**Reception robot: product brief**

**What and who**
- A child-sized social robot on wheels for lobbies, museums, clinics and shops. It has a face, two gesturing arms and a touchscreen.
- Staff need help to greet visitors, answer questions, read ticket codes and lead people to a room.

**Goals**
- Visitors understand it at once: it looks at them, speaks, listens and points.
- It finds its own way among people and furniture, and never drives off a stair.

**Targets**
- Volume: 60 a year.
- Height: at most 1.45 m, with the middle of the face between 1.0 and 1.3 m.
- Footprint: at most 600 x 600 mm with the arms down.
- Mass: at most 42 kg, so that two people can load it into a van.
- Speed: 0.6 m/s, with a stop within 150 mm on a level floor.
- Floors: access ramps of 1:12, where it also stands still with the power off, and door sills up to 8 mm.
- Running time: 8 hours on one charge at a mean draw of 80 W.
- Hands: 0.25 kg each with the arm held level. Fingers need only hold a pose set by hand.
- Touchscreen: about 10 inches, its middle 0.8 to 1.0 m high. A 30 N press anywhere on the glass must not lift the robot off any wheel.

**Safety and service**
- An emergency stop within reach of someone walking behind it. No single failed contact may defeat it.
- It can be pushed by hand after a stop.
- It charges while switched off, and cannot drive with the charger plugged in.
- One person reaches the fuses and the battery plug with the robot standing.

**Environment**
- Dry indoor rooms with hard floors or short carpet, and daily contact with children.

**Open**
- Processes, materials and suppliers are for engineering to choose.

**Design reasoning**

**What the brief loads**

I budget 33 kg, but adding up the pieces gives nearer 38 kg, so I size the base for 370 N. A 1:12 ramp pulls with 370/12 = 31 N. The worst press is 30 N at the top of the glass, about 0.98 m up, or 29 N m at the floor. Eight hours at 80 W take 640 Wh.

**Standing up without power**

A two-wheeled balancer would fall over when the emergency stop cuts its power, so the robot needs support in front and behind. Two 180 mm drive wheels stand 396 mm apart on the middle axis, with a twin-roller castor at 163 mm ahead and another behind. That is as far out as the castors can swing inside the skirt. With its 18 mm trail, a castor may touch the floor only 145 mm from the axle.

The castors carry 245 N and hold the body level up to 245 x 0.145 = 35.5 N m. The press takes 29. A brake stop takes 67 N x 0.4 m = 27, with the centre of mass estimated at 0.4 m. Both arms held forward add about 6, which leaves little.

**Keeping the tyres down at a ramp**

With everything rigid, the drive wheels would hang up to 181/12/2 = 7.5 mm off the floor at the foot of a ramp. So both motors sit on one bent 4 mm steel rocker, pivoted 132 mm ahead of the axle. It lets the wheels drop 8 mm and rise 10 mm. One rocker for both wheels also keeps the body upright sideways, which separate springs would not.

Two springs of 1.6 N/mm, squeezed 16 mm, give 51 N. Through levers of 194 and 132 mm that is 75 N at the tyres. The rocker's own weight adds about 50, so the tyres carry 125 N on the level and an estimated 75 N at the foot of the ramp. At a friction of 0.7 they still grip 52 N there.

Each gear motor gives 4 N m rated and 6 peak. At 70 rpm the robot does 0.66 m/s. Spring-applied brakes of 3 N m a wheel hold 2 x 3/0.09 = 67 N, about twice the ramp's pull.

**A spine inside a narrow waist**

The waist is only about 220 mm across and must also pass the cables. A frame of panels would fill it, so one 40 x 40 x 4 aluminium tube rises from a 5 mm steel base plate, braced again at a deck 160 mm higher. The 4.6 kg battery lies between plate and deck, where it lowers the centre of mass. The deck carries the power, drive and servo boards and the computer. A bent 4 mm aluminium beam at the top carries both shoulders and the neck.

**Arms that hold their own weight**

I estimate 0.65 kg for the upper arm and 0.55 kg for forearm and hand. Held level with 0.25 kg in the hand, the arm loads the shoulder with 0.5 + 1.4 + 0.9 = 2.8 N m. The large servo is rated at 2.8 and stalls at 8.3.

For shoulder pitch, a servo turning the arm directly would have no margin and no way through for the cable. It drives a 24:36 gear pair instead, which gives about 4 N m rated, and a hollow steel shaft with a 13 mm bore passes the arm's lead with its plug. The shaft's bearings sit 17 mm apart and see about 4.2 N m/0.017 m = 250 N; this size takes over 2 kN.

Shoulder roll has no room for gears, so its servo works directly, at its rating. The elbow needs 0.95 N m and its smaller servo is rated at 1.2. In both joints two 25 mm bearings take the bending, so the servo gives torque only. The arm plates are 3 mm 7075. With the arm level in front, the upper one sees about 1.8 N m over 54 mm³, or 33 MPa. At the screws beside the bearing it is at most 2.8 over 25, or 110 MPa; 7075-T6 yields at about 480.

**A head that nods in balance**

The head is a 270 mm ball that tilts about its own centre, so the 1.2 N m tilt servo hardly lifts anything. The neck rises from 53 mm behind that centre and turns on the same kind of geared shaft as the shoulders. LEDs draw two eyes and a smile behind a flat window.

The touchscreen leans back 30°, for people who look down at it. A 6 mm steel bracket ties it straight to the spine, so most of a press goes there and not into the chest shell.

**Shells for sixty robots**

Moulds for covers this large don't pay at 60 a year, and printing them would mean gluing sections together. I vacuum form the body in ABS. A full-height half would be 992 mm tall and need a large forming machine, so I part it at 294 mm, in the groove above the drum. Front and rear share an outline, so two tools make four shells, 120 formings a year from each. Forming asks for draft: each half stops 5 mm short of its widest line. It gives no bosses, so printed PA12 blocks and rims are glued in.

The head, arm covers, hands and sensor housings are small and full of screw bosses and undercuts. They are printed in PA12 and mostly painted. Most brackets are laser-cut and bent, and the two at the shoulders are milled; shafts, bearing housings and spacers are turned.

**Seeing edges, and stopping**

A lidar, a depth camera, seven sonars and five infrared rangers watch for obstacles. Six sensors look down. The front one sees the floor about 210 mm ahead of the castor's contact. Braking from 0.66 m/s takes 0.66²/(2 x 67/37.7) = 0.12 m, which leaves 0.09 m for reaction.

The stop button sits on the back, 720 mm high, within an adult's reach from behind. Each of its two contacts can cut the drives alone. A second button opens the brakes for pushing. The charger's plug opens the stop circuit.

**Cables, assembly and service**

Power and data climb beside the spine. Each skirt keeps its leads in clips on its own wall and unplugs at the deck.

Wheels and castors go under the base plate first, then battery, spine, deck, shoulders and neck. Skirts and torso follow, then the arms, which are built on the bench, then head and screen. The rear torso hooks over two screw heads and is held by one screw below the neck. A slot round the neck lets it come off with the head in place, which bares the fuses and the battery plug.

**Check against the brief**

- Volume: the processes suit 60 a year; not costed.
- Greeting and tickets: camera, microphone, two loudspeakers and code reader are in the model; to be tested in a busy lobby.
- Height: met, 1.30 m, with the face centre between 1.15 and 1.18 m as the head nods.
- Footprint: met, about 520 x 520 mm, and up to 600 x 600 with the anti-tip feet.
- Mass: met on the sum of the pieces, about 38 kg; the 33 kg budget is not. To be weighed: the anti-tip feet and their skirt must stay within the 4 kg left.
- Speed: met, 0.66 m/s at 24 V, and still 0.60 m/s at 22 V with the battery nearly flat.
- Stop: 0.12 m by calculation. That leaves 0.03 m, or 0.04 s, for relays and brakes to act. This delay and the rotors' inertia have to be worked out; if they take more, the speed must be capped at 0.6 m/s, where braking takes 0.10 m. Braking lightens the tyres by 55/132 of the brake force, so grip is 0.7 x (125 - 28) = 68 N for 67 N of braking. To be tested on polished floors.
- Stairs: missed at a slant, otherwise to be tested. Backwards, the rear sensor looks only 75 mm past the castor's contact, so the controller holds the robot to half speed in reverse, 0.33 m/s, where it brakes in about 0.03 m. At a slant, a drive wheel's sensor stands 116 mm ahead of it, but braking takes 123, so these sensors must look further forward. From under the base plate the skirt's hem leaves them little more to see, so their places have to be worked out together with the wider skirt, with room for the reaction as well.
- Ramp: met forwards and at rest. Backing up is marginal, since thrust then lightens the tyres. To be tested.
- Short carpet: not shown. The castors' drag has to be measured against the motors' rated 2 x 4/0.09 = 89 N, and 68 N of grip backwards.
- Sill of 8 mm: forwards from rest it needs about 104 N, or 4.7 N m a wheel, above rated but below peak. To be tested. Backwards from rest it is missed, because the tyres slip at about 68 N. So sills must be marked in the robot's map, and the controller must have it turn on the spot and take them forwards.
- Eight hours: 25.9 V x 35 Ah = 907 Wh against 640. A 27 Ah battery would do when new, with 699 Wh, but at 80% of its capacity it would hold only 559. The 35 Ah battery still holds 725 Wh then, which leaves 85 above the 640 for the charge that remains when the robot shuts down at 22 V. Its 49 cells of 5 Ah weigh 3.4 kg, which leaves 1.2 of the 4.6 kg for holders, protection board and leads. To be tested.
- Hand load: pitch and elbow have margin, roll has none. Gestures are brief and stay below its stall. A long sideways hold isn't shown: the arm is to be weighed and the servo's heat tested, and if either is too much, the roll needs a stronger servo. The fingers turn on pins in tight rubber bushes; how well they keep a pose is to be tested too.
- Screen: height met, about 0.9 m. A press also loads the tyres through the rocker and so lightens the castors; by calculation one lifts at about 34 N at the top of the glass, or 31 N with both arms loaded and swung back. That relies on the centre of mass lying over the axle, and 3 mm further back costs the last 1 N. So its place has to be worked out from the weighed pieces, weight moved forward if need be, and the press tested.
- Emergency stop, hand pushing and charging: provided for; the circuit is to be tested with each contact failed in turn.
- Service: met, one screw.

The weak spots are my own trades. The stance is narrow: a sideways push of about 28 N at screen height can unload one drive wheel, and a person who leans hard can tip the robot. With children around every day, that misses the brief. The robot needs anti-tip feet toward the corners of the 600 mm square it may fill, clear of ramps and sills, and the skirt will have to grow over them. The lean they must withstand has to be worked out and tested, and so does the swing of the skirt's corners past people's legs as the robot turns on the spot. The elbow can pinch a child's fingers with 3.9 N m/0.046 m = 85 N, so its gaps and a torque limit have to be worked out. The arms have no brakes and sink slowly after a stop; how slowly is to be measured with loaded hands, and if that can hurt a child, the shoulders need brakes. No joint is sealed, which limits the robot to dry rooms.

The model below has neither the feet and their wider skirt nor drive-wheel sensors that look further forward, and I won't release it without them.

design.py (build123d, millimetres) builds the pieces and their assembly, and ends with product, the parts list, where each made piece names the folder of its shop programs. Part 1 of 5:

FILE: design.py
"""A wheeled social robot with two gesturing arms, an LED face and a chest screen. It faces +Y; its right arm is at +X."""

import contextlib
import functools
import math

from build123d import *


def sin(a):
    return math.sin(math.radians(a))


def cos(a):
    return math.cos(math.radians(a))


def tan(a):
    return math.tan(math.radians(a))


def circle_of(d, count, start=0):
    return [(d / 2 * cos(start + 360 * k / count), d / 2 * sin(start + 360 * k / count)) for k in range(count)]


def four(x, y):
    return [(x, y), (-x, y), (-x, -y), (x, -y)]


X, Y, Z = Vector(1, 0, 0), Vector(0, 1, 0), Vector(0, 0, 1)
SIDES = {"right": 1, "left": -1}

# ---- Screws
PITCH = {2.5: 0.45, 3: 0.5, 4: 0.7, 5: 0.8, 6: 1, 10: 1.5}
CLEAR = {2.5: 2.9, 3: 3.4, 4: 4.5, 5: 5.5, 6: 6.6, 10: 10.5}
SINK_D = 6.8  # for ISO 10642 M3
CLINCH = {3: (4.2, 6.3, 1.5), 4: (5.4, 7.9, 2)}  # self-clinching nuts: hole, body, height
WASHER_T = {4: 0.8}  # ISO 7089
PILOT_D, PASS_D, HEAD_ROOM_D, BOSS_D = 2.3, 3.3, 6.4, 9.4  # for the 2.9 tapping screws of the covers

# ---- Body shells. Rows of a skin: height, half width, half depth, fullness, and the middle in X and Y
SHELL, SEAM, GLUE = 3, 0.2, 0.15
SHELL_SHIFT, SHELL_LEAN = 5, 0.025  # each half ends short of its widest line, for draft
DRUM_R, HEM_Z = 251, 30
JOINT_Z = 294  # skirt and torso are formed apart and meet in the groove over the drum
BELLY_R, BELLY_Z, BELLY_LOW, BELLY_HIGH = 203, 352, 20, 31.5
DRESS = [(40, 8, 0), (227, 18, 0), (DRUM_R, 38, 26), (DRUM_R, 270, 30), (BELLY_R + 61 * tan(BELLY_LOW), BELLY_Z - 61, 20),
         (BELLY_R, BELLY_Z, BELLY_R * cos((BELLY_HIGH - BELLY_LOW) / 2) / cos((BELLY_HIGH + BELLY_LOW) / 2)),
         (BELLY_R - 118 * tan(BELLY_HIGH), BELLY_Z + 118, 220), (107, 615, 800), (119, 780, 0)]  # radius, height, fillet
CHEST = [(636, 66, 100, 2.2), (662, 86, 123, 2.3), (682, 97, 133, 2.4), (705, 107, 138, 2.5), (732, 122, 140, 2.6), (764, 140, 141, 2.8), (795, 152, 141, 3),
         (830, 159, 141, 3), (880, 161, 141, 3), (920, 161, 136, 3), (952, 160, 123, 3), (970, 157, 111, 3), (985, 151, 98, 2.9), (999, 136, 80, 2.7),
         (1010, 104, 59, 2.4), (1017, 68, 38, 2.2), (1021, 30, 17, 2), (1022, 7, 3.5, 2)]
LIP, LIP_AT, LIP_TILT = [(55, -62, 0), (56, -35, 20), (76, 0, 9), (50, 18, 14), (40, 48, 0)], (0, -77, 672), 22  # its blends run out toward its ends
GRILLE_HOLE, GRILLE_FIRST, GRILLE_STEP, GRILLE_RINGS = 3, 8.5, 6.5, (8, 12, 16, 20, 24, 28)
GRILLE = [(0, 0), *(p for k, count in enumerate(GRILLE_RINGS) for p in circle_of(2 * (GRILLE_FIRST + k * GRILLE_STEP), count))]
SPEAKER_Z, FAN_Z = 497, 886
DUCT_MOUTH, DUCT_WALL, GASKET_D, GASKET_BORE, GASKET_T, GASKET_SEAT = 88, 2, 81, 70, 5, 3.5  # the soft foam is squeezed by 30 %
ARM_HOLE_D, NECK_HOLE_D, OPENING_GAP, FLANGE_W, FLANGE_T, COVER = 62, 34, 0.5, 6, 2.5, 2.5
FITTING_AT, FITTING_RISE, FITTING_D, FITTING_HEAD_D, FITTING_L, FITTING_WELL_D, FITTING_SEAT = (0, -108.3, 967), 36, 22, 25, 9, 10, -3
MIC_AT, MIC_RISE, MIC_D = (0, 76, 998.3), 57, 20
READER_Z, READER_SLOT, READER_BEZEL_R, AIR_PORT_X, AIR_PORT_D = 604, (44, 11, 4), 112, 32, 5
# Openings and what stands in them: middle in X and Z, width, height, corner radius
RANGER = (219, 65, 36, 28, 8)
FRONT_RANGER = (0, 65, 40, 28, 8)
SONAR, FRONT_SONAR = (125, 195, 52, 28, 8), (0, 195, 54, 28, 8)
FLANK_SONARS, SONAR_PAIR, SONAR_HOLE = (58, 80, -58, -80), [(13, 0), (-13, 0)], 16.3  # degrees from straight ahead; holes for two 16 mm transducers
SONAR_PROUD, SONAR_RIM_D, SONAR_RIM_H = 0.5, 19.7, 1  # each can lies sunk in a rim, which takes the knocks
SONAR_BOARD, SONAR_CAN_L, SONAR_SEAT, SONAR_CLAMP_T, SONAR_SCREWS = (43, 18, 1.6), 12, (0, 0, 64, 23, 4), 3, [(27, 0), (-27, 0)]
READER_BEZEL = (0, READER_Z, 82, 20, 8)
BULGE, BULGE_NOSE, BULGE_ROOT_Y, BULGE_TIP_Y = (0, 139, 132, 66, 20), (0, 135, 104, 14, 6), 247, 273
SLEEVE = (0, 920, 72, 59, 10)
SENSOR_TURN, RANGER_FACE_Y, SONAR_FACE_Y, FRONT_FACE_Y = 30, 137, 215, 248
POD_W, POD_Z, POD_TOP_Z, POD_ROUND, POD_CHIN, POD_HOOD_Y, POD_SHELF_Y, POD_MOUTH = 110, 345, 436, 48, 14, 173, 188, (371, 408)
BLOCK_ANGLE, SKIRT_ANGLE, SKIRT_BLOCK_R, TORSO_BLOCK_R, BLOCK_W, BLOCK_H = 42, 30, 226, 198, 44, 34
HOOK_HOLE, ACCESS_HOLE, TORSO_HEEL, TORSO_TILT = 9.4, 12, (0, -222, JOINT_Z), 5  # the rear torso is set on its heel and tilted shut
SEAM_TAB, SKIRT_TAB_Z, SKIRT_TAB_STEP, BELLY_TAB_Z, WAIST_TAB_Z = (18, 40), 62, 147, 400, 560
NECK_GATE = (0, 1023.5, 30, 40, 8.5)  # a slot from the neck's hole to the seam lets the rear shell come off with the head on
# Each skirt carries its own leads, in clips on its wall: round it below the base plate, and up a lane past the plate's rim.
CLIP, CLIP_WALL, LANE_ANGLE, LANE_CLIPS, LOW_RUN_Z, LOW_RUN_CLIPS, HIGH_RUN_Z, HIGH_RUN_CLIPS = (15, 12, 7), 1.2, 20, (242, 165, 116), 94, (10, 29, 48), 221, (42, 66)

# ---- Rear panel, in X and Z
PANEL_Y, PANEL_T, PANEL_TOP, PANEL_HALF, PANEL_KNEE, PANEL_POINT, PANEL_TAB = -136, 3, 818, 66, 729, 670, (85, 748, 812)
PANEL_SCREWS = [(x, 776.5 + z) for x, z in four(60.5, 36)]
DISPLAY_Z, DISPLAY_WINDOW = 781, (103, 56)
BUTTONS, LAMPS = [(74.5, 801), (74.5, 759)], [(69, 780), (79, 780)]
STOP_AT, SOCKET_AT, USB_AT, SOCKET_SCREWS, USB_SCREWS = (26, 720), (-24, 721), (0, 720), four(12, 12), [(0, 14.5), (0, -14.5)]

# ---- Chassis
BASE_R, BASE_Z, BASE_T = 234, 130, 5
BASE_TOP = BASE_Z + BASE_T
WHEEL_R, WHEEL_W, TRACK = 90, 40, 396
MOTOR_X, MOTOR_L, MOTOR_BOSS, MOTOR_SCREWS, MOTOR_LEAD = 171, 150, 28, circle_of(42, 4, 45), (27, 0, -138)
AXLE_D, AXLE_SHOULDER, AXLE_END, AXLE_KEY, AXLE_THREAD = 12, 5, 31, (18, 20), 12  # the gearbox's shaft, from its face
CASTOR_Y, CASTOR_H, CASTOR_R, CASTOR_TRAIL, CASTOR_STEM, CASTOR_POST_D, CASTOR_THREAD = 163, 80, 30, 18, 15, 30, 17.5  # the castors stand as far out as the hem lets them swing
CASTORS = {"rear": -CASTOR_Y, "front": CASTOR_Y}
# Both castors are rigid. The drive wheels share one sprung rocker, which keeps the robot upright sideways and lets them rise by 10, for a sill, or sink by 8, for the foot of a 1:12 ramp.
ROCKER_T, ROCKER_R, ROCKER_H, ROCKER_BACK, ROCKER_PIN, ROCKER_EYE, ROCKER_BUMP, ROCKER_DROOP = 4, 4, 48, -34, (132, 55), 14, 4.5, 3.5
ROCKER_Z, ROCKER_NOSE, ROCKER_EDGE_BREAK = (WHEEL_R - ROCKER_H / 2, WHEEL_R + ROCKER_H / 2), (ROCKER_PIN[0] + ROCKER_EYE, ROCKER_PIN[1] - ROCKER_EYE), 0.3
FLANGED_BUSH_BORE, FLANGED_BUSH_OD, FLANGED_BUSH_L, FLANGED_BUSH_FLANGE, FLANGED_BUSH_T, FLANGED_BUSH_CH = 8, 10, 5.5, 15, 1, 0.8
PIVOT_D, PIVOT_GRIP, HANGER, HANGER_THREAD = FLANGED_BUSH_BORE, 26, (20, 30), 12
HANGER_X, HANGER_SCREWS = MOTOR_X - FLANGED_BUSH_T - 0.3 - HANGER[0] / 2, [(0, 8), (0, -8)]
HANGERS, SPRINGS, SPRING_SEAT_Z, SPRING_SEAT_W, SPRING_SEAT_END = [(s * HANGER_X, ROCKER_PIN[0]) for s in (1, -1)], [(150, -62), (-150, -62)], 60, 28, 16
SPRING_D, SPRING_WIRE, SPRING_COILS, SPRING_FREE, SPRING_FITTED = 22, 1.8, 8, 86, BASE_Z - SPRING_SEAT_Z
ROCKER_STOP_D, ROCKER_STOP_L, ROCKER_STOP_THREAD, BUMP_SLEEVE, DROOP_WASHER = 10, 89.5, 12, (17, 54), (20, 3)
BATTERY, BATTERY_Y, TRAY_T, STRAP_X, STRAP_FOOT = (270, 104, 111), -73, 1.5, 75, 14
BATTERY_PAD, STRAP_H = (24, 96, 3), BATTERY[2] + 2  # the straps squeeze their pads by a third
STRAP_SCREWS = [(x, BATTERY_Y + y) for x, y in four(STRAP_X, BATTERY[1] / 2 + STRAP_FOOT)]
DECK_R, DECK_Z, DECK_T, POSTS, POST_D, POST_THREAD = 208, 292, 4, four(152, 108), 14, 14
DECK_TOP = DECK_Z + DECK_T
COLUMN, COLUMN_WALL, COLUMN_Y, COLUMN_TOP, SLEEVE_D = 40, 4, 20, 912, 10
GUIDE_Z, GUIDE_T, GUIDE_SCREWS, GUIDE_WINDOW = 528, 5, [(COLUMN_Y - 8, 0), (COLUMN_Y + 8, 0)], (66.5, -4.5, 31, 75, 6)
ANGLE_T, ANGLE_BOLTS, ANGLE_SCREWS = 3, (24, 54), [(s * x, COLUMN_Y) for s in (1, -1) for x in (44, 66)]
# Drop sensors stand 116 ahead of and behind each drive wheel, behind the rear castor, and in the bulge, which looks 210 ahead of the front castor. The robot stops in 123 from 0.66 m/s, so those ahead of the drive wheels must still look further forward; it backs at half that speed
DROP_SENSORS, DROP_SCREWS, DROP_HOLE_D = [*(Pos(x, y) * Rot(0, 0, 90) for x, y in four(191, 116)), Pos(0, -220)], [(11, 0), (-11, 0)], 11  # the hole passes a JST PH plug of 3 ways
CONVERTERS, CONVERTER_SIZES = [(80, 122), (-80, 114)], [(80, 100, 38), (74, 74, 32)]
CONVERTER_SCREWS = [(x, y + s * (size[1] / 2 - 5)) for (x, y), size in zip(CONVERTERS, CONVERTER_SIZES) for s in (1, -1)]
HARNESS_HOLES, HARNESS_D, DECK_VENTS, DECK_VENT_D = [(42, 56), (-42, 56)], 28, [(105, -95), (-105, -95)], 56
MOTOR_HOLES, MOTOR_HOLE_D = [(118, 56), (-118, 56)], 20  # they pass a Micro-Fit plug of 8 ways
# The skirts' leads rise through notches in the deck that are open toward them, to plugs that are reached from above
NOTCHES, NOTCH_W, EDGE_GUARD_T = {"front": (-62, 188), "camera": (62, 188), "rear": (-88, -177)}, 18, 1.2
SKIRT_PLUG, SKIRT_PLUG_SCREWS = (12, 24, 16), [(0, 17), (0, -17)]
SKIRT_PLUGS = {name: Pos(x, y - math.copysign(28, y)) * Rot(0, 0, 90) for name, (x, y) in NOTCHES.items()}
COMPUTER, COMPUTER_AT, COMPUTER_SCREWS = (112, 120, 44), (0, -100), four(37.5, 37.5)  # VESA 75; its ports look left and right
HUB, HUB_Z, HUB_SCREWS, PANEL_PLUG, PANEL_PLUG_Z, PANEL_PLUG_SCREWS = (44, 110, 24), 700, [(0, 61), (0, -61)], (48, 36, 12), 594, [(0, 24), (0, -24)]
BOARD_T, STANDOFF = 1.6, 10
POWER_BOARD, POWER_BOARD_SCREWS, DRIVE_BOARD, DRIVE_BOARD_SCREWS = (100, 130), four(45, 60), (100, 110), four(45, 50)
SERVO_BOARD, SERVO_BOARD_SCREWS, AMPLIFIER_SCREWS = (96, 52), four(43.5, 21.5), [(21, 0), (-21, 0)]
POWER_BOARD_AT, DRIVE_BOARD_AT, SERVO_BOARD_AT, AMPLIFIER_AT = (135, 0), (-135, -10), (-106, 74), (-80, 124)
POWER_PLUGS = {"battery": (-3, -55), "charge lead": (35, -55), "computer": (12, -26), "charger": (35, -26), "servos": (-26, 31), "drive": (-12, 48), "stop": (43, 3), "reset": (43, 18),
               "on lamp": (43, -12), "run lamp": (43, 38), "control": (26, 59)}
DRIVE_PLUGS = {"front skirt": (-28, -49), "face": (-22, -40), "climate": (-34.5, -40), "rear skirt": (-44, -36), "bus": (-44, -22), "host": (-40, 8), "control": (2, -49), "supply": (20, -48),
               "right motor": (43, 24), "left motor": (43, -14), **{f"drop {k + 1}": (23 - 11 * k, 49) for k in range(len(DROP_SENSORS))}}
SERVO_PLUGS = {"left pitch": (-36, 9), "left arm": (-18, 9), "head": (0, 9), "right arm": (18, 9), "right pitch": (36, 9), "supply": (0, -16), "deck fan": (22, -21), "back fan": (32, -21), "bus": (-30, 19.5)}
DECK_FAN_AT, FAN_SCREWS, FAN_BORE, SPEAKER_SCREWS = (70, 111), four(35.75, 35.75), 74, four(31.5, 31.5)
LIDAR_Y, LIDAR_Z, LIDAR_SCREWS, LIDAR_RISER_Y, LIDAR_FOOT_SCREWS = 190, 366, four(18, 18), 140, [(18, 120), (-18, 120)]
BAFFLE_T, BAFFLE_DROP, BAFFLE_SCREWS, REAR_REACH, FRONT_REACH = 2, 58, (-74, -92), 88, 48
SPEAKER_FLANGE_T, FAN_T = 2, 25
SPEAKER_FACE, FAN_FACE = REAR_REACH + BAFFLE_T + SPEAKER_FLANGE_T, REAR_REACH + BAFFLE_T + FAN_T
READER_Y, READER_SCREWS, READER_FOOT_SCREWS, CLIMATE_AT = 86, [(14, 0), (-14, 0)], (-26, -44), (0, 62)

# ---- Geared axes: shoulder pitch and head pan, along the axis from the face of the beam
SHOULDER_Z, SHOULDER_X, UPPER_ARM, PAN_Y = 904, 209, 170, -49
NECK_HOLE_Y = PAN_Y - 1
BEAM_T, BEAM_R, BEAM_X, BEAM_Z, BEAM_BACK, BEAM_BOLTS = 4, 5, 114, (806, 932), -30, (846, 878)
BEAM_Y = COLUMN_Y + COLUMN / 2
NECK_SHELF_Z, NECK_SHELF_W = BEAM_Z[1] + BEAM_R + BEAM_T, 110
SHELL_BRACKET_T, SHELL_BRACKET_W, SHELL_BRACKET_SCREWS = 3, 50, [(38, -62), (-38, -62)]
MODULE, PINION_TEETH, GEAR_TEETH, BACKLASH, GEAR_FACE = 1.5, 24, 36, 0.1, (-18, -9)
CENTRES = MODULE * (PINION_TEETH + GEAR_TEETH) / 2
SHAFT_D, SHAFT_BORE, SHAFT_END, SHAFT_SHOULDER_D, SHAFT_KEY = 20, 13, -22, 23, (-11, 10)  # the bore passes the leads with their plugs on
STEM_D, MOUTH_CHAMFER = 19.97, 0.6  # the stem slips through the bearings
HOUSING_D, HOUSING_L, HOUSING_SEAT, HOUSING_CIRCLE, HOUSING_THREAD, HOUSING_HOLE, SPREAD = 46, 26, 32, 39, 8, 27, 10
HOUSING_SCREWS = circle_of(HOUSING_CIRCLE, 4, 45)
# Hard stops, 11 to 16 degrees past each range: a pin in the gear meets the heads of two housing screws, and passes over the other two, which are countersunk
STOP_PIN_D, STOP_PIN_L, STOP_PIN_END, STOP_PIN_ANGLES = 4, 12, -BEAM_T - 0.6, {"right": 20, "left": 160, "head": 315}
PITCH_STOPS, PAN_STOPS = HOUSING_SCREWS[2:], HOUSING_SCREWS[::2]
SHAFT_SHOULDER = SPREAD + 14
FLANGE_D, FLANGE_Z, FLANGE_SCREWS, SPIGOT_D = 44, (33, 39), four(6.5, 14.5), 16
PAN_HEAD_D, PAN_HEAD_Z, PAN_SOCKET_Z, PAN_SET_Z, PAN_SET_ANGLES = 36, (27, 47), 30, 40, (45, 135)
DOG_D, DOG_L, DOG_SCREW_L = 3.5, 2.5, 10  # ISO 4028 M5
# Each pinion runs on a needle bearing in the plane of its teeth, on a pin in a bridge, so the servo takes torque only. The teeth are greased
NEEDLE, NEEDLE_SEAT, NEEDLE_GRIP = (8, 12, 10), 12, 0.04  # the drawn cup takes its size from the N6 bore
BRIDGE_Z, BRIDGE_T, BRIDGE_SCREWS, BRIDGE_PIN_L = -21, 6, [(x, y) for x in (24, -24) for y in (8, -12)], 20
KEY, KEY_DEPTH, HUB_KEY_DEPTH, GEAR_HUB_D, GEAR_SPACER = 4, 2.5, 1.8, 30, 5  # DIN 6885; the hollow shafts take the same small key as the axles

# ---- Lap joints: shoulder roll, elbow and head tilt, along the axis from the lap
LINK_T, LINK_FACE, LINK_R, LINK_HOLE = 3, 4, 26, 32
SERVO_FACE = LINK_FACE + LINK_T
RING_D, RING_SEAT, RING_END, RING_SCREWS, RING_THREAD = 50, 37, -12, four(20.5, 7.5), 7
HUB_D, HUB_END, HUB_PILOT, HORN_PILOT, HORN_SCREWS = 25, -13, 12, 8, circle_of(18, 6)
LARGE_SERVO, SMALL_SERVO, SERVO_H = (34, 15, 45), (28, 15, 36), 34  # width, and its ends from the axis
ACCESS_D = 5  # wide enough for the heads of the horn's screws

# ---- Arms: X outward, from the roll axis or the elbow
CHEEK_T, CHEEK_H, FOOT_T, FOOT_W, BRACKET_END, CHEEK_SCREWS = 8, 40, 8, 40, 16, [(-36, 14.5), (-36, -14.5)]
BRACKET_FILLET, BLOCK_THREAD = 4, 9
FOOT_X = BEAM_X + FLANGE_Z[1] - SHOULDER_X
SHOULDER_COVER, SHOULDER_COVER_H, SHOULDER_COVER_D, SHOULDER_COVER_R, LAP, LID_T = (-46.5, 33), 84, 46, 30, 0.5, 1.5
SHOULDER_HOLE_D, SHOULDER_RIM_T, LID_LUG, LID_LUG_Z, COVER_SCREWS = 3.2, 1.5, 10, 36.4, [(-38, -10), (-38, -27)]
# The arm's lead leaves the shaft, passes the cheek, and lies in a loop behind it. From there it swings across the roll axis, with the plug in the upper arm.
ARM_LEAD_D, ARM_LEAD_BEND, ARM_LEAD_X, ARM_LEAD_Y, ARM_LEAD_LOOP, ARM_LEAD_HOLE = 5, 16, -34.5, -37.5, 33, 13
ARM_PLUG, ARM_PLUG_R, ARM_PLUG_ANGLE, ARM_PLUG_Y, ROLL_RANGE = (8, 9, 26), 31.5, 41, -11, 90
ARM_PLUG_AT = circle_of(2 * ARM_PLUG_R, 1, ARM_PLUG_ANGLE)[0]
# Hard stops, just past both ends of the roll: a pin in the bearing ring meets the ends of a groove in the bracket's cheek
ROLL_STOP_PAST, ROLL_PIN_D, ROLL_PIN_L, ROLL_PIN_PROUD, ROLL_PIN_R = 2, 3, 12, 4, (RING_D + RING_SEAT) / 4
ROLL_PIN_HOLES, ROLL_PIN_HOLE_DEPTH = circle_of(2 * ROLL_PIN_R, 4, ROLL_RANGE / 2), ROLL_PIN_L - ROLL_PIN_PROUD + 1  # the pin takes the lower, outer hole
ROLL_GROOVE_W, ROLL_GROOVE_DEPTH = 4, 3.5
ROLL_GROOVE_END = ROLL_RANGE / 2 + ROLL_STOP_PAST - math.degrees((ROLL_GROOVE_W - ROLL_PIN_D) / 2 / ROLL_PIN_R)
TONGUE_R, TONGUE_FLOOR, HUB_R, HUB_FACE_R, HUB_W, ELBOW_RANGE = 44.5, -44, 46, 40, 50, 110
ELBOW_RIM_R = 0.8  # behind the elbow's hub a cover ends 1.6 thick, not in a feather edge
UPPER_ROWS = [(-UPPER_ARM, 45, 43, 3.2, 2), (-130, 46, 44, 3.2, 2), (-95, 47, 45, 3.2, 2), (-55, 47, 45, 3.3, 2), (-25, 45.5, 45, 3.5, 1)]
FOREARM_ROWS = [(-157, 36, 26, 3, -1, 4), (-147, 42, 37, 3, -1, 1), (-134, 44, 43, 3, -1, 0), (-100, 47, 44, 3.1, 0, 0), (-55, 48, 44, 3.2, 0, 0), (0, 46, 43, 3.2, -1, 0)]
UPPER_SCREWS, FOREARM_SCREWS = [(28, -56), (-28, -62), (28, -98), (-28, -116)], [(27, -78), (-27, -62), (26, -125), (-26, -125)]
UPPER_FIXINGS, FOREARM_FIXINGS = (-102, -132), (-72, -112)
ARM_BLOCK, ARM_BLOCK_Z, BLOCK_FRONT_SCREWS, BLOCK_SIDE_SCREWS = (-2 * HUB_END, 20, 30), -77, (7, -7), (9, -9)
LINK_PIN_D, LINK_PIN_L, BLOCK_PINS, BLOCK_SIDE_PIN_Y = 3, 8, (11, -11), -6.5
TANG, TANG_SCREW_Z = (16, 22, -130), -135
WRIST_Z, WRIST_SCALLOP, WRIST_FLOORS = -145, (25, 11, 5), {1: 38, -1: -40}
WRIST_SCREWS = [(6.5, WRIST_Z), (-6.5, WRIST_Z)]
PALM_ROWS = [(-190, 38, 9, 4, -1, 14), (-180, 40, 14, 3.5, -3, 14), (-170, 40, 18, 3, -3, 12), (-157.5, 35, 18, 3, -2, 9)]
PALM_SPLIT, PALM_SCREWS = 22, [(-14, -168), (6, -168)]
FINGER_W, FINGER_T, FINGER_LUG, FINGER_STOP, PHALANX, FINGERTIP, PIN_D, FINGER_BUSH_D = 14, 13, 6, 7, 20, 26, 2, 5
KNUCKLE_Y, KNUCKLES, CURL = 14, {"index": (-29, -201), "middle": (-10, -197), "ring": (9, -190), "little": (28, -176)}, (8, 12, 14)
FINGER_RANGE, FINGER_REACH = 92, {("index", 1): 62, ("thumb", 1): 81}  # forefinger and thumb meet sooner
THUMB_AT, THUMB_OUT, THUMB_CURL = (-34, -17, -180), 62, (6, 10)

# ---- Neck and head. The head's own axes: Y out of the face, Z through the crown
HEAD_AT, HEAD_R, HEAD_WALL, HEAD_TILT, FACE_Y, WINDOW_R, WINDOW_T = (0, 4, 1165), 135, 2.5, 17.5, 61, 113, 3
HEAD_SCREWS, VENTS, VENT_D, NECK_SLOT_W, NECK_SLOT_END = [(110, 51), (-110, 51), (-106, -64), (106, -64)], [(16.5 * i, 74 + 10.5 * k) for i in range(-2, 3) for k in range(6)], 2.5, 43, 44.5
EAR_R, EAR_HOLE_R, EAR_SEAT_X, EAR_X, EAR_CAP_R, EAR_TIP_X = 46, 37, 130, 137, 36, 147
NECK_D, NECK_WALL, NECK_STRAIGHT, NECK_BEND_R, NECK_LEAN, NECK_L, CONDUIT_D, CONDUIT_L = 20, 2, 19, 60, 11, 128, 25, 84
NECK_FOOT_Z = NECK_SHELF_Z + PAN_SOCKET_Z
TILT_ARM, TILT_ARM_ANGLE, TILT_PINS, TILT_PIN_D, TILT_PIN_L = 96, 55, (103, 119), 3, 6  # the pins are measured from the neck's bend
HEAD_PLATE_Y, HEAD_PLATE_T, HEAD_PLATE_SCREWS, HEAD_BRACKET_SCREWS = 35, 3, circle_of(216, 4, 45), [(x, z) for x in (-28, -44) for z in (11, -11)]
FACE_BOARD_R, FACE_BOARD_SCREWS, CAMERA_Z, CAMERA_SCREWS, TOUCH_AT = 90, circle_of(164, 4, 45), 103, [(10, 0), (-10, 0)], (0, 72)
FACE_PLUGS = {"bus": (78, 0), "touch": (-78, 0)}
ELECTRODE, ELECTRODE_Y = (90, 24, 0.3), 16
EYE_AT, EYE_LEDS, SMILE_AT, SMILE_LEDS = (41, 18), circle_of(54, 20), (0, -14), [(50 * sin(a), -50 * cos(a)) for a in range(-55, 56, 10)]

# ---- Screen: its own axes lie on the back of the housing, Z out of the glass
SCREEN_AT, SCREEN_LEAN, SCREEN, SCREEN_R, BEZEL_T = (0, 179, 889), 30, (312, 206, 32), 12, 7
GLASS, TABLET_T, SCREEN_SCREWS = (278, 172), 9, [*four(147, 94), (0, 94), (0, -94)]
FOAM_T, FOAM_SEAT = 3, SCREEN[2] - COVER - TABLET_T - 2  # the foam is squeezed by a third
SCREEN_RIB, SCREEN_RIBS_X, SCREEN_RIBS_Y, SCREEN_PAD_T = 4, (28, -28), (23, 57), 5
SCREEN_BRACKET_T, SCREEN_BRACKET_W, SCREEN_BRACKET_SCREWS, SLEEVE_SCREWS = 6, 56, [(x, y) for x in (18, -18) for y in (32, 48)], [(15, 146), (-15, 146)]
SCREEN_LEAD_AT, SCREEN_ARM_Z = (0, 40), SLEEVE[1] - SLEEVE[3] / 2 + COVER
SCREEN_LEAD_D, SCREEN_SOCKETS = 25, (0, -40, 48, 14, 1)  # the hole passes a moulded HDMI plug, 21 x 11


def frame(origin, z=Z, x=None):
    return Plane(origin, x_dir=x or (Y if abs(Vector(z).X) > 0.5 else X), z_dir=z).location


SCREEN_FRAME = frame(SCREEN_AT, (0, cos(SCREEN_LEAN), sin(SCREEN_LEAN)), -X)
HEAD_FRAME = Pos(HEAD_AT) * Rot(HEAD_TILT, 0, 0)
FITTING_FRAME = frame(FITTING_AT, (0, -cos(FITTING_RISE), sin(FITTING_RISE)))
MIC_FRAME = frame(MIC_AT, (0, cos(MIC_RISE), sin(MIC_RISE)))
TURNED_ROUND = Rot(0, 0, 180)
UP, DOWN = (Align.CENTER, Align.CENTER, Align.MIN), (Align.CENTER, Align.CENTER, Align.MAX)
CUT, KEEP = Mode.SUBTRACT, Mode.INTERSECT


# ---- Features that the pieces share


def spot(plane):
    return plane.location if isinstance(plane, Plane) else plane


def rods(plane, points, d, start, end, mode=Mode.ADD):
    """Round bosses at points of a plane, from start to end along its normal."""
    with Locations(*(spot(plane) * Pos(x, y, min(start, end)) for x, y in points)):
        Cylinder(d / 2, abs(end - start), align=UP, mode=mode)


def holes(plane, points, d, start=-20, end=20):
    rods(plane, points, d, start, end, CUT)


def block(x, y, z, mode=Mode.ADD):
    """A box between two values on each axis."""
    with Locations((min(x), min(y), min(z))):
        Box(abs(x[1] - x[0]), abs(y[1] - y[0]), abs(z[1] - z[0]), align=Align.MIN, mode=mode)


def tapped(plane, points, d, depth):
    """Blind threads below a plane, drilled three pitches deeper."""
    core, deep = d - PITCH[d], depth + 3 * PITCH[d]
    holes(plane, points, d, -depth, 0)
    holes(plane, points, core, -deep, 0)
    with Locations(*(spot(plane) * Pos(x, y, -deep) for x, y in points)):
        Cone(0, core / 2, core / 2 / tan(59), align=DOWN, mode=CUT)


def outline(corners):
    """A closed outline through corners (u, v) or (u, v, fillet radius)."""
    with BuildSketch() as sketch:
        with BuildLine():
            Polyline(*(c[:2] for c in corners), close=True)
        make_face()
        for corner in corners:
            if len(corner) > 2 and corner[2]:
                fillet(sketch.vertices().sort_by_distance((*corner[:2], 0))[0], corner[2])
    return sketch.sketch


def spun(corners, mode=Mode.ADD):
    """A body of revolution about Z from its corners (radius, height)."""
    revolve(Plane.XZ * outline(corners), Axis.Z, mode=mode)


def prism(plane, face, start, end, mode=Mode.ADD):
    extrude(plane.offset(start) * face, end - start, dir=plane.z_dir, mode=mode)


def bent(path, t, radius):
    """The section of a bent strip: path is one of its faces, and the metal lies to the left of it."""
    ways = [(Vector(b) - Vector(a)).normalized() for a, b in zip(path, path[1:])]
    near, far = [], []
    for point, a, b in zip(path, [ways[0], *ways], [*ways, ways[-1]]):
        turn, other = a.cross(b).Z, Vector(point) + Z.cross(a + b) * (t / (1 + a.dot(b)))
        near.append((*point, (abs(turn) > 1e-6) * (radius + t * (turn > 0))))
        far.append((other.X, other.Y, (abs(turn) > 1e-6) * (radius + t * (turn < 0))))
    return outline(near + far[::-1])


def flowing(rows, step):
    """Rows at even steps, on curves that pass through the given ones and never overshoot them."""
    runs = [math.hypot(b[0] - a[0], max(abs(b[1] - a[1]), abs(b[2] - a[2]))) for a, b in zip(rows, rows[1:])]
    rates = [[(v - u) / h for u, v in zip(a, b)] for a, b, h in zip(rows, rows[1:], runs)]
    slopes = [rates[0], *([2 * p * q / (p + q) if p * q > 0 else 0 for p, q in zip(a, b)] for a, b in zip(rates, rates[1:])), rates[-1]]
    out, count = [], max(round(sum(runs) / step), 6)
    for i in range(count + 1):
        s, k = i * sum(runs) / count, 0
        while k < len(runs) - 1 and s > runs[k]:
            s, k = s - runs[k], k + 1
        t, h = s / runs[k], runs[k]
        out.append([(1 + 2 * t) * (1 - t) ** 2 * a + t * (1 - t) ** 2 * h * p + t * t * (3 - 2 * t) * b + t * t * (t - 1) * h * q
                    for a, b, p, q in zip(rows[k], rows[k + 1], slopes[k], slopes[k + 1])])
    return out


def skin(rows, wall=0, step=12, around=24, lean=0, seam=180):
    """A smooth solid along Z through rows. With wall: the room inside, a true offset."""
    rings, turns = [], [seam + 360 * k / around for k in range(around)]
    for z, a, b, n, x, y in flowing([(*row, 0, 0)[:6] for row in rows], step):
        full = [(abs(cos(t)) ** n + abs(sin(t)) ** n) ** (-1 / n) for t in turns]
        rings.append([Vector(x + (a + lean * b * f * sin(t)) * f * cos(t), y + b * f * sin(t), z) for t, f in zip(turns, full)])
    wires, last = [], len(rings) - 1
    for i, ring in enumerate(rings):
        above, below = rings[min(i + 1, last)], rings[max(i - 1, 0)]
        points = [p - (ring[(k + 1) % around] - ring[k - 1]).cross(above[k] - below[k]).normalized() * wall for k, p in enumerate(ring)]
        if i in (0, last):
            points = [Vector(p.X, p.Y, sum(q.Z for q in points) / around) for p in points]
        wires.append(Wire([Edge.make_spline(points, periodic=True, parameters=list(range(around + 1)))]))
    return Solid.make_loft(wires)


def slimmer(rows, wall):
    return [(z, a - wall, b - wall, *rest) for z, a, b, *rest in rows]


def inset(corners, wall):
    """A half outline (radius, height, fillet), moved inward by wall and closed on the axis."""
    points = [Vector(0, corners[0][1]), *(Vector(c[:2]) for c in corners), Vector(0, corners[-1][1])]
    ways = [(b - a).normalized() for a, b in zip(points, points[1:])]
    moved = [(p + Z.cross(a + b) * (wall / (1 + a.dot(b))), c[2] and c[2] - math.copysign(wall, a.cross(b).Z)) for p, a, b, c in zip(points[1:], ways, ways[1:], corners)]
    return [(0, corners[0][1] + wall), *((p.X, p.Y, r) for p, r in moved), (0, corners[-1][1] - wall)]


def opening(shape, grow=0):
    x, z, w, h, r = shape
    return outline([(x + u, z + v, r + grow) for u, v in four(w / 2 + grow, h / 2 + grow)])


def mirrored(part):
    with BuildPart() as piece:
        add(part.mirror(Plane.YZ))
    return piece.part


# ---- Body shells. Both halves come off one tool, so each is drawn as a rear half; the front ones are turned round.


@functools.cache
def dress(wall):
    with BuildPart() as body:
        spun(inset(DRESS, wall))
    return Pos(0, SHELL_SHIFT) * Rot(0, 0, 90) * body.part


@functools.cache
def torso(wall):
    with BuildPart() as lip:
        spun(inset(LIP, wall))
    with BuildPart() as body:
        add(dress(wall))
        with Locations((0, SHELL_SHIFT)):
            add(skin(CHEST, wall, 14, 32, SHELL_LEAN, 90))
            add(Pos(LIP_AT) * Rot(LIP_TILT, 0, 90) * lip.part)
    return body.part


@functools.cache
def shell_blank(body, bottom, top):
    with BuildPart() as shell:
        add(body(0))
        block((-300, 300), (-300, -SEAM), (bottom, top), KEEP)
        add(body(SHELL), mode=CUT)
    return shell.part


def panel_outline(grow=0):
    half, top, (tab, low, high) = PANEL_HALF + grow, PANEL_TOP + grow, PANEL_TAB
    return outline([(0, PANEL_POINT - 1.35 * grow, 42 + grow), (half, PANEL_KNEE - 0.45 * grow, 8 + grow), (half, low - grow), (tab + grow, low - grow, 11 + grow),
                    (tab + grow, high + grow, 11 + grow), (half, high + grow), (half, top, 5), (-half, top, 5 + grow), (-half, PANEL_KNEE - 0.45 * grow, 8 + grow)])


def pod_outline(grow=0):
    half, low, top = POD_W / 2 + grow, POD_Z - grow, POD_TOP_Z + grow
    return outline([(half, low, POD_CHIN + grow), (half, top, POD_ROUND + grow), (-half, top, POD_ROUND + grow), (-half, low, POD_CHIN + grow)])


def both(shape):
    return [shape, (-shape[0], *shape[1:])]


def rear_skirt_openings():
    return [opening(s, OPENING_GAP) for s in both(RANGER)]


def front_skirt_openings():
    return [opening(s, OPENING_GAP) for s in (*both(RANGER), *both(SONAR), FRONT_RANGER, FRONT_SONAR, BULGE)]


def rear_torso_openings():
    return [panel_outline(OPENING_GAP), opening(NECK_GATE)]


def front_torso_openings():
    return [pod_outline(OPENING_GAP), opening(SLEEVE, OPENING_GAP), opening(READER_BEZEL, OPENING_GAP)]


def flank_sonar(angle):
    r = DRUM_R + SONAR_PROUD
    return sensor_plane((r * sin(angle), SONAR[1]), r * cos(angle) - SHELL_SHIFT, angle)


def skirt(openings, sonars=()):
    with BuildPart() as shell:
        add(shell_blank(dress, HEM_Z, JOINT_Z - SEAM))
        for face in openings:
            prism(Plane.XZ, face, 40, 300, CUT)
        for angle in sonars:
            holes(flank_sonar(angle), SONAR_PAIR, SONAR_RIM_D + 0.3, -10, 2)
    return shell.part


def make_rear_skirt():
    return skirt(rear_skirt_openings())


def make_front_skirt():
    return skirt(front_skirt_openings(), FLANK_SONARS)


def make_rear_torso():
    with BuildPart() as shell:
        add(shell_blank(torso, JOINT_Z + SEAM, 1100))
        for face in rear_torso_openings():
            prism(Plane.XZ, face, 0, 300, CUT)
        holes(Plane.YZ, [(0, SHOULDER_Z)], ARM_HOLE_D, -200, 200)
        holes(Plane.XY, [(0, NECK_HOLE_Y)], NECK_HOLE_D, 980, 1030)
        holes(FITTING_FRAME, [(0, 0)], FITTING_D + 0.2, -10, 5)
        holes(Plane.XZ, [(x, z + v) for z in (SPEAKER_Z, FAN_Z) for x, v in GRILLE], GRILLE_HOLE, 90, 150)
    return shell.part


def make_front_torso():
    with BuildPart() as shell:
        add(shell_blank(torso, JOINT_Z + SEAM, 1100))
        for face in front_torso_openings():
            prism(Plane.XZ, face, 40, 300, CUT)
        holes(Plane.YZ, [(0, SHOULDER_Z)], ARM_HOLE_D, -200, 200)
        holes(TURNED_ROUND * MIC_FRAME, [(0, 0)], MIC_D + 0.2, -10, 5)
        holes(Plane.XZ, [(x, SPEAKER_Z + v) for x, v in GRILLE], GRILLE_HOLE, 90, 150)
    return shell.part


def flange(body, face, deep):
    """A rim that is glued to the inside of a shell, round an opening."""
    with BuildPart() as rim:
        prism(Plane.XZ, face, deep, 300)
        add(body(SHELL + GLUE), mode=KEEP)
        add(body(SHELL + GLUE + FLANGE_T), mode=CUT)
    return rim.part


def sensor_plane(shape, y, turn):
    return Plane((shape[0], -y, shape[1]), x_dir=(cos(turn), sin(turn), 0), z_dir=(sin(turn), -cos(turn), 0))


def sensor_holder(shape, y, turn, sonar):
    face = sensor_plane(shape, y, turn)
    with BuildPart() as holder:
        prism(Plane.XZ, opening(shape), 40, 300)
        split(bisect_by=face, keep=Keep.BOTTOM)
        fillet(holder.faces().sort_by(Axis(face.origin, face.z_dir))[-1].edges(), 1.2)
        add(dress(SHELL + GLUE + 1), mode=CUT)
        add(flange(dress, opening(shape, 3), 57))
        with BuildPart(mode=CUT):
            prism(Plane.XZ, opening(shape, -1.5), 20, 300)
            split(bisect_by=face.offset(-1.5), keep=Keep.BOTTOM)
        if sonar:
            rods(face, SONAR_PAIR, SONAR_RIM_D, -1, SONAR_PROUD + SONAR_RIM_H)
            holes(face, SONAR_PAIR, SONAR_HOLE, -16, 2)
        else:
            for x in (9, -9):
                prism(face, opening((x, 0, 9, 12, 1.5)), -2, 1, CUT)
    return holder.part


def make_ranger_holder():
    return sensor_holder(RANGER, RANGER_FACE_Y, SENSOR_TURN, False)


def make_front_ranger_holder():
    return sensor_holder(FRONT_RANGER, FRONT_FACE_Y, 0, False)


def make_sonar_holder():
    return sensor_holder(SONAR, SONAR_FACE_Y, SENSOR_TURN, True)


def make_front_sonar_holder():
    return sensor_holder(FRONT_SONAR, FRONT_FACE_Y, 0, True)


def make_sonar_seat():
    """Its rims stand in the skirt's holes, and its front is glued to the wall. The sonar's board lies on its floor."""
    floor = -SONAR_CAN_L
    with BuildPart() as seat:
        prism(Plane.XY, opening(SONAR_SEAT), floor - SONAR_BOARD[2], 0)
        rods(Plane.XZ, [(0, -DRUM_R - SONAR_PROUD)], 2 * (DRUM_R - SHELL - GLUE), -20, 20, KEEP)
        rods(Plane.XY, SONAR_PAIR, SONAR_RIM_D, floor, SONAR_RIM_H)
        prism(Plane.XY, opening((0, 0, *SONAR_BOARD[:2], 2), 0.3), floor - SONAR_BOARD[2], floor, CUT)
        holes(Plane.XY, SONAR_PAIR, SONAR_HOLE)
        holes(Plane.XY, SONAR_SCREWS, PILOT_D)
    return seat.part


def make_sonar_clamp():
    """It backs the sonar's board all round, and leaves its sockets free."""
    with BuildPart() as clamp:
        prism(Plane.XY, opening(SONAR_SEAT), 0, SONAR_CLAMP_T)
        prism(Plane.XY, opening((0, 0, 32, 13, 2)), 0, SONAR_CLAMP_T, CUT)
        holes(Plane.XY, SONAR_SCREWS, PASS_D)
    return clamp.part

def make_reader_bezel():
    with BuildPart() as bezel:
        prism(Plane.XZ, opening(READER_BEZEL), 40, 300)
        rods(Plane.XY, [(0, SHELL_SHIFT)], 2 * READER_BEZEL_R, READER_Z - 20, READER_Z + 20, KEEP)
        add(dress(SHELL + GLUE + 1), mode=CUT)
        add(flange(dress, opening(READER_BEZEL, 3), 40))
        prism(Plane.XZ, opening((0, READER_Z, *READER_SLOT)), 40, 300, CUT)
        holes(Plane.XZ, [(AIR_PORT_X, READER_Z), (-AIR_PORT_X, READER_Z)], AIR_PORT_D, 40, 300)
    return bezel.part


def duct(body, z, face):
    """It is glued to a shell round a grille, and closes on the face of a speaker or fan through a gasket."""
    foot, mouth, rim = face + GASKET_SEAT, DUCT_MOUTH / 2, DUCT_MOUTH + 2 * FLANGE_W + DUCT_WALL
    with BuildPart() as funnel:
        spun([(GASKET_BORE / 2, foot), (GASKET_D / 2, foot), (mouth + DUCT_WALL, foot + 3), (mouth + DUCT_WALL, 200), (mouth, 200), (mouth, foot + 4.5), (GASKET_BORE / 2, foot + DUCT_WALL)])
    with BuildPart() as piece:
        add(spot(Plane.XZ) * Pos(0, z) * funnel.part)
        with BuildPart():
            rods(Plane.XZ, [(0, z)], rim, 60, 200)
            holes(Plane.XZ, [(0, z)], DUCT_MOUTH + DUCT_WALL, 60, 200)
            add(body(SHELL + GLUE + FLANGE_T), mode=CUT)
        add(body(SHELL + GLUE), mode=KEEP)
    return piece.part


def make_speaker_duct():
    return duct(dress, SPEAKER_Z, SPEAKER_FACE)


def make_fan_duct():
    return duct(torso, FAN_Z, FAN_FACE)


def make_duct_gasket():
    with BuildPart() as gasket:
        rods(Plane.XY, [(0, 0)], GASKET_D, 0, GASKET_T)
        holes(Plane.XY, [(0, 0)], GASKET_BORE)
    return gasket.part


def bulge_slope(side=1):
    """The bulge's upper slope, or with side -1 its lower one."""
    root, tip = Vector(0, -BULGE_ROOT_Y, BULGE[1] + side * BULGE[3] / 2), Vector(0, -BULGE_TIP_Y, BULGE_NOSE[1] + side * BULGE_NOSE[3] / 2)
    return Plane((root + tip) / 2, x_dir=X, z_dir=(tip - root).cross(X) * side)


def make_camera_bulge():
    with BuildPart() as room:
        prism(Plane.XZ, opening(BULGE, -COVER), 200, BULGE_ROOT_Y - 1)
        loft([Plane.XZ.offset(BULGE_ROOT_Y - 1) * opening(BULGE, -COVER), Plane.XZ.offset(BULGE_TIP_Y - COVER) * opening(BULGE_NOSE, -1)])
        holes(bulge_slope(), [(50, 0), (-50, 0)], 8, -12, 0)
    with BuildPart() as bulge:
        prism(Plane.XZ, opening(BULGE), 200, BULGE_ROOT_Y)
        loft([Plane.XZ.offset(BULGE_ROOT_Y) * opening(BULGE), Plane.XZ.offset(BULGE_TIP_Y) * opening(BULGE_NOSE)])
        fillet(bulge.faces().sort_by(Axis.Y)[0].edges(), 5)
        add(dress(SHELL + GLUE + 1), mode=CUT)
        add(flange(dress, opening(BULGE, FLANGE_W), 200))
        add(room.part, mode=CUT)
        prism(bulge_slope(), opening((0, 0, 80, 17, 8)), -6, 1, CUT)
        holes(bulge_slope(), [(50, 0), (-50, 0)], PILOT_D, -12, -4)
        prism(bulge_slope(-1), opening((0, 0, 36, 19, 3)), -COVER - 1, -0.5)  # seat and window of the front drop sensor
        prism(bulge_slope(-1), opening((0, 0, 22, 9, 2)), -COVER - 2, 1, CUT)
    return bulge.part


def pod_body(wall):
    half = pod_outline(-wall) & opening((POD_W, POD_Z, 2 * POD_W, 400, 0))
    with BuildPart() as body:
        for nose, heights in ((POD_HOOD_Y, (POD_MOUTH[0] - wall, 500)), (POD_SHELF_Y, (300, POD_MOUTH[0] - wall))):
            with BuildPart():
                revolve(Plane.XZ.offset(nose) * half, Axis((0, -nose, 0), -Z), 180)
                prism(Plane.XZ, pod_outline(-wall), 100 - wall, nose)
                block((-99, 99), (-300, 0), heights, KEEP)
    return body.part


def make_lidar_pod():
    with BuildPart() as pod:
        add(pod_body(0))
        add(dress(SHELL + GLUE + 1), mode=CUT)
        add(flange(dress, pod_outline(FLANGE_W), 100))
        add(pod_body(COVER), mode=CUT)
        prism(Plane.YZ, outline([(-POD_SHELF_Y, POD_MOUTH[0], 6), (-POD_SHELF_Y, POD_MOUTH[1], 6), (-300, POD_MOUTH[1]), (-300, POD_MOUTH[0])]), -70, 70, CUT)
        prism(Plane.XY, opening((0, 40 - LIDAR_Y, 75, 155, 37)), LIDAR_Z - 2, POD_MOUTH[1], CUT)
    return pod.part


def make_panel_plinth():
    with BuildPart() as plinth:
        prism(Plane.XZ, panel_outline(), 60, -PANEL_Y)
        add(torso(SHELL + GLUE + 1), mode=CUT)
        add(flange(torso, panel_outline(FLANGE_W), 60))
        prism(Plane.XZ, panel_outline(-1.8), 50, 150, CUT)
        rods(Plane.XZ, PANEL_SCREWS, 8.4, -PANEL_Y - 12, -PANEL_Y)
        holes(Plane.XZ, PANEL_SCREWS, PILOT_D, 100, 150)
    return plinth.part


def make_screen_sleeve():
    with BuildPart() as sleeve:
        prism(Plane.XZ, opening(SLEEVE), 60, 200)
        split(bisect_by=Plane(TURNED_ROUND * SCREEN_FRAME).offset(-OPENING_GAP), keep=Keep.BOTTOM)
        add(torso(SHELL + GLUE + 1), mode=CUT)
        add(flange(torso, opening(SLEEVE, FLANGE_W), 60))
        prism(Plane.XZ, opening((*SLEEVE[:4], 6), -COVER), 50, 200, CUT)
        holes(Plane.XY, [(x, -y) for x, y in SLEEVE_SCREWS], CLEAR[4], SCREEN_ARM_Z - 4, SCREEN_ARM_Z + 1)
    return sleeve.part


def torso_block(hole, depth):
    y, foot = SHELL_SHIFT - TORSO_BLOCK_R, DECK_TOP
    with BuildPart() as piece:
        prism(Plane.YZ, outline([(y + 9, foot), (y + 9, foot + 14), (y + 2, foot + BLOCK_H), (y - 30, foot + BLOCK_H), (y - 30, foot)]), -BLOCK_W / 2, BLOCK_W / 2)
        add(dress(SHELL + GLUE), mode=KEEP)
        holes(Plane.XY, [(0, y)], hole, foot, foot + depth)
    return piece.part


def make_skirt_block():
    """Glued to a skirt, it forks over the edge of the base plate."""
    y, jaw = SHELL_SHIFT - SKIRT_BLOCK_R, BASE_Z - 0.5
    edge = SHELL_SHIFT - BASE_R - 5.5
    with BuildPart() as piece:
        prism(Plane.YZ, outline([(y + 9, BASE_TOP + 2), (y + 9, BASE_TOP + 10), (y - 10, BASE_TOP + 24), (y - 30, BASE_TOP + 24), (y - 30, jaw - 8), (y, jaw - 8), (y, jaw - 2), (y - 3, jaw),
                                 (edge, jaw), (edge, BASE_TOP), (y + 5, BASE_TOP)]), -BLOCK_W / 2, BLOCK_W / 2)
        add(dress(SHELL + GLUE), mode=KEEP)
    return piece.part


def make_skirt_lug():
    """Glued into the shoulder of a skirt, it takes a screw from above, through the deck."""
    y = SHELL_SHIFT - TORSO_BLOCK_R
    with BuildPart() as piece:
        prism(Plane.YZ, outline([(y + 9, DECK_Z), (y + 9, DECK_Z - 14), (y - 60, DECK_Z - BLOCK_H), (y - 60, DECK_Z)]), -BLOCK_W / 2 + 4, BLOCK_W / 2 - 4)
        add(dress(SHELL + GLUE), mode=KEEP)
        holes(Plane.XY, [(0, y)], 6, DECK_Z - 11, DECK_Z)
    return piece.part


def make_torso_block():
    """A glued block with a threaded insert, by which the front torso is screwed to the deck."""
    return torso_block(6, 11)


def make_torso_hook():
    """Glued to the rear torso, it drops over the head of a skirt's screw. So that shell comes off a standing robot with the one screw below the neck, and bares fuses, battery plug and the skirt's screws."""
    return torso_block(HOOK_HOLE, 7)


def lap_strip(body, x, y, z):
    """A strip that lies against the inside of both shells, across their seam."""
    with BuildPart() as strip:
        block(x, (-y, 0), z)
        add(body(SHELL + GLUE), mode=KEEP)
        add(body(SHELL + GLUE + FLANGE_T), mode=CUT)
        mirror(about=Plane.XZ)
    return strip.part


def seam_tab(z):
    """It is glued to one shell, and keeps the other's edge flush."""
    return lap_strip(dress, (50, 300), SEAM_TAB[0], (z, z + SEAM_TAB[1]))


def make_skirt_tab():
    return seam_tab(SKIRT_TAB_Z)


def make_belly_tab():
    return seam_tab(BELLY_TAB_Z)


def make_waist_tab():
    return seam_tab(WAIST_TAB_Z)


def make_neck_filler():
    """It is glued to the front shell, and closes the rear shell's slot."""
    half, heights = NECK_GATE[2] / 2 - OPENING_GAP, (1000, 1030)
    with BuildPart() as filler:
        block((-half, half), (NECK_HOLE_Y + 8.5, -SEAM), heights)
        add(torso(0), mode=KEEP)
        add(torso(SHELL + GLUE + 1), mode=CUT)
        add(lap_strip(torso, (-half - FLANGE_W, half + FLANGE_W), 26, heights))
        holes(Plane.XY, [(0, NECK_HOLE_Y)], NECK_HOLE_D, *heights)
    return filler.part


def deck_screws(angle, ahead):
    """A pair of places on the deck's rim, at the front (ahead 1) or the rear (-1)."""
    return [(s * TORSO_BLOCK_R * sin(angle), ahead * (TORSO_BLOCK_R * cos(angle) - SHELL_SHIFT)) for s in (1, -1)]


TORSO_SCREWS, SKIRT_SCREWS = deck_screws(BLOCK_ANGLE, 1), [*deck_screws(SKIRT_ANGLE, 1), *deck_screws(BLOCK_ANGLE, -1)]


def make_shell_fitting():
    r, head, well = FITTING_D / 2, FITTING_HEAD_D / 2, FITTING_WELL_D / 2
    with BuildPart() as fitting:
        spun([(CLEAR[4] / 2, -FITTING_L), (r - 0.5, -FITTING_L), (r, 0.5 - FITTING_L), (r, 0.7), (head, 0.7), (head, 1.7), (head - 1, 2.7), (well, 2.7),
              (well, FITTING_SEAT), (CLEAR[4] / 2, FITTING_SEAT)])
    return fitting.part


def make_rear_panel():
    """Tumbling breaks its edges by 0.3, which is not drawn"""
    with BuildPart() as panel:
        prism(Plane.XY, panel_outline(), 0, PANEL_T)
        prism(Plane.XY, opening((0, DISPLAY_Z, *DISPLAY_WINDOW, 1.5)), 0, PANEL_T, CUT)
        prism(Plane.XY, opening((*USB_AT, 8, 17, 1.5)), 0, PANEL_T, CUT)
        holes(Plane.XY, [STOP_AT], 22.3)  # IEC 60947-5-1 D22
        holes(Plane.XY, [SOCKET_AT], 22.3)
        holes(Plane.XY, BUTTONS, 12.2)
        holes(Plane.XY, LAMPS, 5.2)
        holes(Plane.XY, PANEL_SCREWS, PASS_D)
        holes(Pos(SOCKET_AT), SOCKET_SCREWS, 3)
        holes(Pos(USB_AT), USB_SCREWS, CLEAR[3])
    return panel.part


# ---- Chassis


def around(centres, points):
    return [(x + u, y + v) for x, y in centres for u, v in points]


def make_base_plate():
    with BuildPart() as plate:
        with BuildSketch():
            Circle(BASE_R)
            with Locations((TRACK / 2 + 24, 0), (-TRACK / 2 - 24, 0)):
                RectangleRounded(100, 184, 6, mode=CUT)
        extrude(amount=BASE_T)
        holes(Plane.XY, MOTOR_HOLES, MOTOR_HOLE_D)
        holes(Plane.XY, [(0, y) for y in CASTORS.values()], CLEAR[10])
        holes(Plane.XY, [*STRAP_SCREWS, *ANGLE_SCREWS], 5)
        holes(Plane.XY, [*SPRINGS, *around(HANGERS, HANGER_SCREWS)], CLEAR[5])
        holes(Plane.XY, CONVERTER_SCREWS, 4)
        holes(Plane.XY, POSTS, CLEAR[6])
        holes(Plane.XY, TORSO_SCREWS, ACCESS_HOLE)  # a driver passes up to the front torso's screws
        for place in DROP_SENSORS:
            holes(place, [(0, 0)], DROP_HOLE_D)
            holes(place, DROP_SCREWS, CLEAR[3])
    return plate.part


def keyway(d, middle, length):
    with BuildSketch(Plane.YZ.offset(d / 2 - KEY_DEPTH)) as slot:
        with Locations((0, middle)):
            SlotOverall(length, KEY, 90)
    extrude(slot.sketch, 5, mode=CUT)


def tube(d, bore, length):
    with BuildPart() as piece:
        spun([(bore / 2, 0), (d / 2 - 0.3, 0), (d / 2, 0.3), (d / 2, length - 0.3), (d / 2 - 0.3, length), (bore / 2, length)])
    return piece.part


def make_castor_post():
    return post(CASTOR_POST_D, BASE_Z - CASTOR_H, 10, CASTOR_THREAD)


def make_rocker_stop():
    return post(ROCKER_STOP_D, ROCKER_STOP_L, 5, ROCKER_STOP_THREAD)


def rocker_side():
    """An arm of the rocker, in Y and Z."""
    (nose, chin), (low, high), behind = ROCKER_NOSE, ROCKER_Z, ROCKER_BACK - ROCKER_T - 1
    return outline([(behind, high), (30, high, 30), (nose, low, 12), (nose, chin, 12), (ROCKER_PIN[0] - 20, chin, 20), (30, low, 30), (behind, low)])


def make_rocker():
    """A cross member with two arms, which carry the gear motors, and two seats for the springs. Its cut edges are broken by ROCKER_EDGE_BREAK, which is not drawn"""
    (nose, chin), (low, high), back = ROCKER_NOSE, ROCKER_Z, ROCKER_BACK - ROCKER_T
    with BuildPart() as rocker:
        prism(Plane.XY, bent([(MOTOR_X, nose + 1), (MOTOR_X, ROCKER_BACK), (-MOTOR_X, ROCKER_BACK), (-MOTOR_X, nose + 1)], ROCKER_T, ROCKER_R), chin - 1, high + 1)
        prism(Plane.YZ, rocker_side(), -200, 200, KEEP)
        for x, y in SPRINGS:
            prism(Plane.YZ, bent([(back, low + 5), (back, SPRING_SEAT_Z), (y - SPRING_SEAT_END, SPRING_SEAT_Z)], ROCKER_T, ROCKER_R), x - SPRING_SEAT_W / 2, x + SPRING_SEAT_W / 2)
        holes(Plane.XY.offset(SPRING_SEAT_Z), SPRINGS, ROCKER_STOP_D + 3)
        holes(Plane.YZ, [(0, WHEEL_R)], MOTOR_BOSS + 0.3, -200, 200)
        holes(Plane.YZ, around([(0, WHEEL_R)], MOTOR_SCREWS), CLEAR[5], -200, 200)
        holes(Plane.YZ, [ROCKER_PIN], FLANGED_BUSH_OD, -200, 200)
    return rocker.part


def make_rocker_hanger():
    with BuildPart() as hanger:
        prism(Plane.XY, opening((0, 0, *HANGER, 0)), ROCKER_PIN[1] - 12, BASE_Z)
        tapped(Plane.XY.offset(BASE_Z), HANGER_SCREWS, 5, HANGER_THREAD)
        holes(Plane.YZ, [(0, ROCKER_PIN[1])], PIVOT_D)
    return hanger.part


def make_rocker_spring():
    with BuildPart() as spring:
        rods(Plane.XY, [(0, 0)], SPRING_D, 0, SPRING_FITTED)
        holes(Plane.XY, [(0, 0)], SPRING_D - 2 * SPRING_WIRE, 0, SPRING_FITTED)
    return spring.part


def make_battery_tray():
    half, wide = BATTERY[0] / 2 + 3, BATTERY[1] / 2 + STRAP_FOOT + 8
    with BuildPart() as tray:
        prism(Plane.XZ, bent([(-half, 20), (-half, 0), (half, 0), (half, 20)], TRAY_T, 1.5), -wide, wide)
        prism(Plane.XY, opening((0, wide, 116, 42, 4)), -1, 5, CUT)
        prism(Plane.XY, opening((0, -wide, 116, 42, 4)), -1, 5, CUT)
        holes(Pos(0, -BATTERY_Y), STRAP_SCREWS, CLEAR[5])
    return tray.part


def make_battery_strap():
    half, top, foot = BATTERY[1] / 2 + 0.5, STRAP_H, BATTERY[1] / 2 + STRAP_FOOT
    with BuildPart() as strap:
        prism(Plane.YZ, bent([(-foot - 7, 0), (-half, 0), (-half, top), (half, top), (half, 0), (foot + 7, 0)], TRAY_T, 1.5), -12, 12)
        holes(Plane.XY, [(0, foot), (0, -foot)], CLEAR[5])
    return strap.part


def make_battery_pad():
    with BuildPart() as pad:
        prism(Plane.XY, opening((0, 0, *BATTERY_PAD[:2], 2)), 0, BATTERY_PAD[2])
    return pad.part


def make_column_sleeve():
    """It keeps a bolt from crushing the column."""
    return tube(SLEEVE_D, CLEAR[6], COLUMN)


def make_deck_post():
    return post(POST_D, DECK_Z - BASE_TOP, 6, POST_THREAD)


def post(d, length, thread, depth):
    r = d / 2
    with BuildPart() as piece:
        spun([(0, 0), (r - 0.3, 0), (r, 0.3), (r, length - 0.3), (r - 0.3, length), (0, length)])
        tapped(Plane.XY.offset(length), [(0, 0)], thread, depth)
        tapped(Plane.YX, [(0, 0)], thread, depth)
    return piece.part


def notch_frame(name):
    """Its Y looks out of the deck, the way the skirt comes off."""
    return Pos(NOTCHES[name]) * Rot(0, 0, 180 * (NOTCHES[name][1] < 0))


def notch(grow, length):
    r = NOTCH_W / 2 + grow
    return outline([(r, length), (-r, length), (-r, -r, r - 0.5), (r, -r, r - 0.5)])
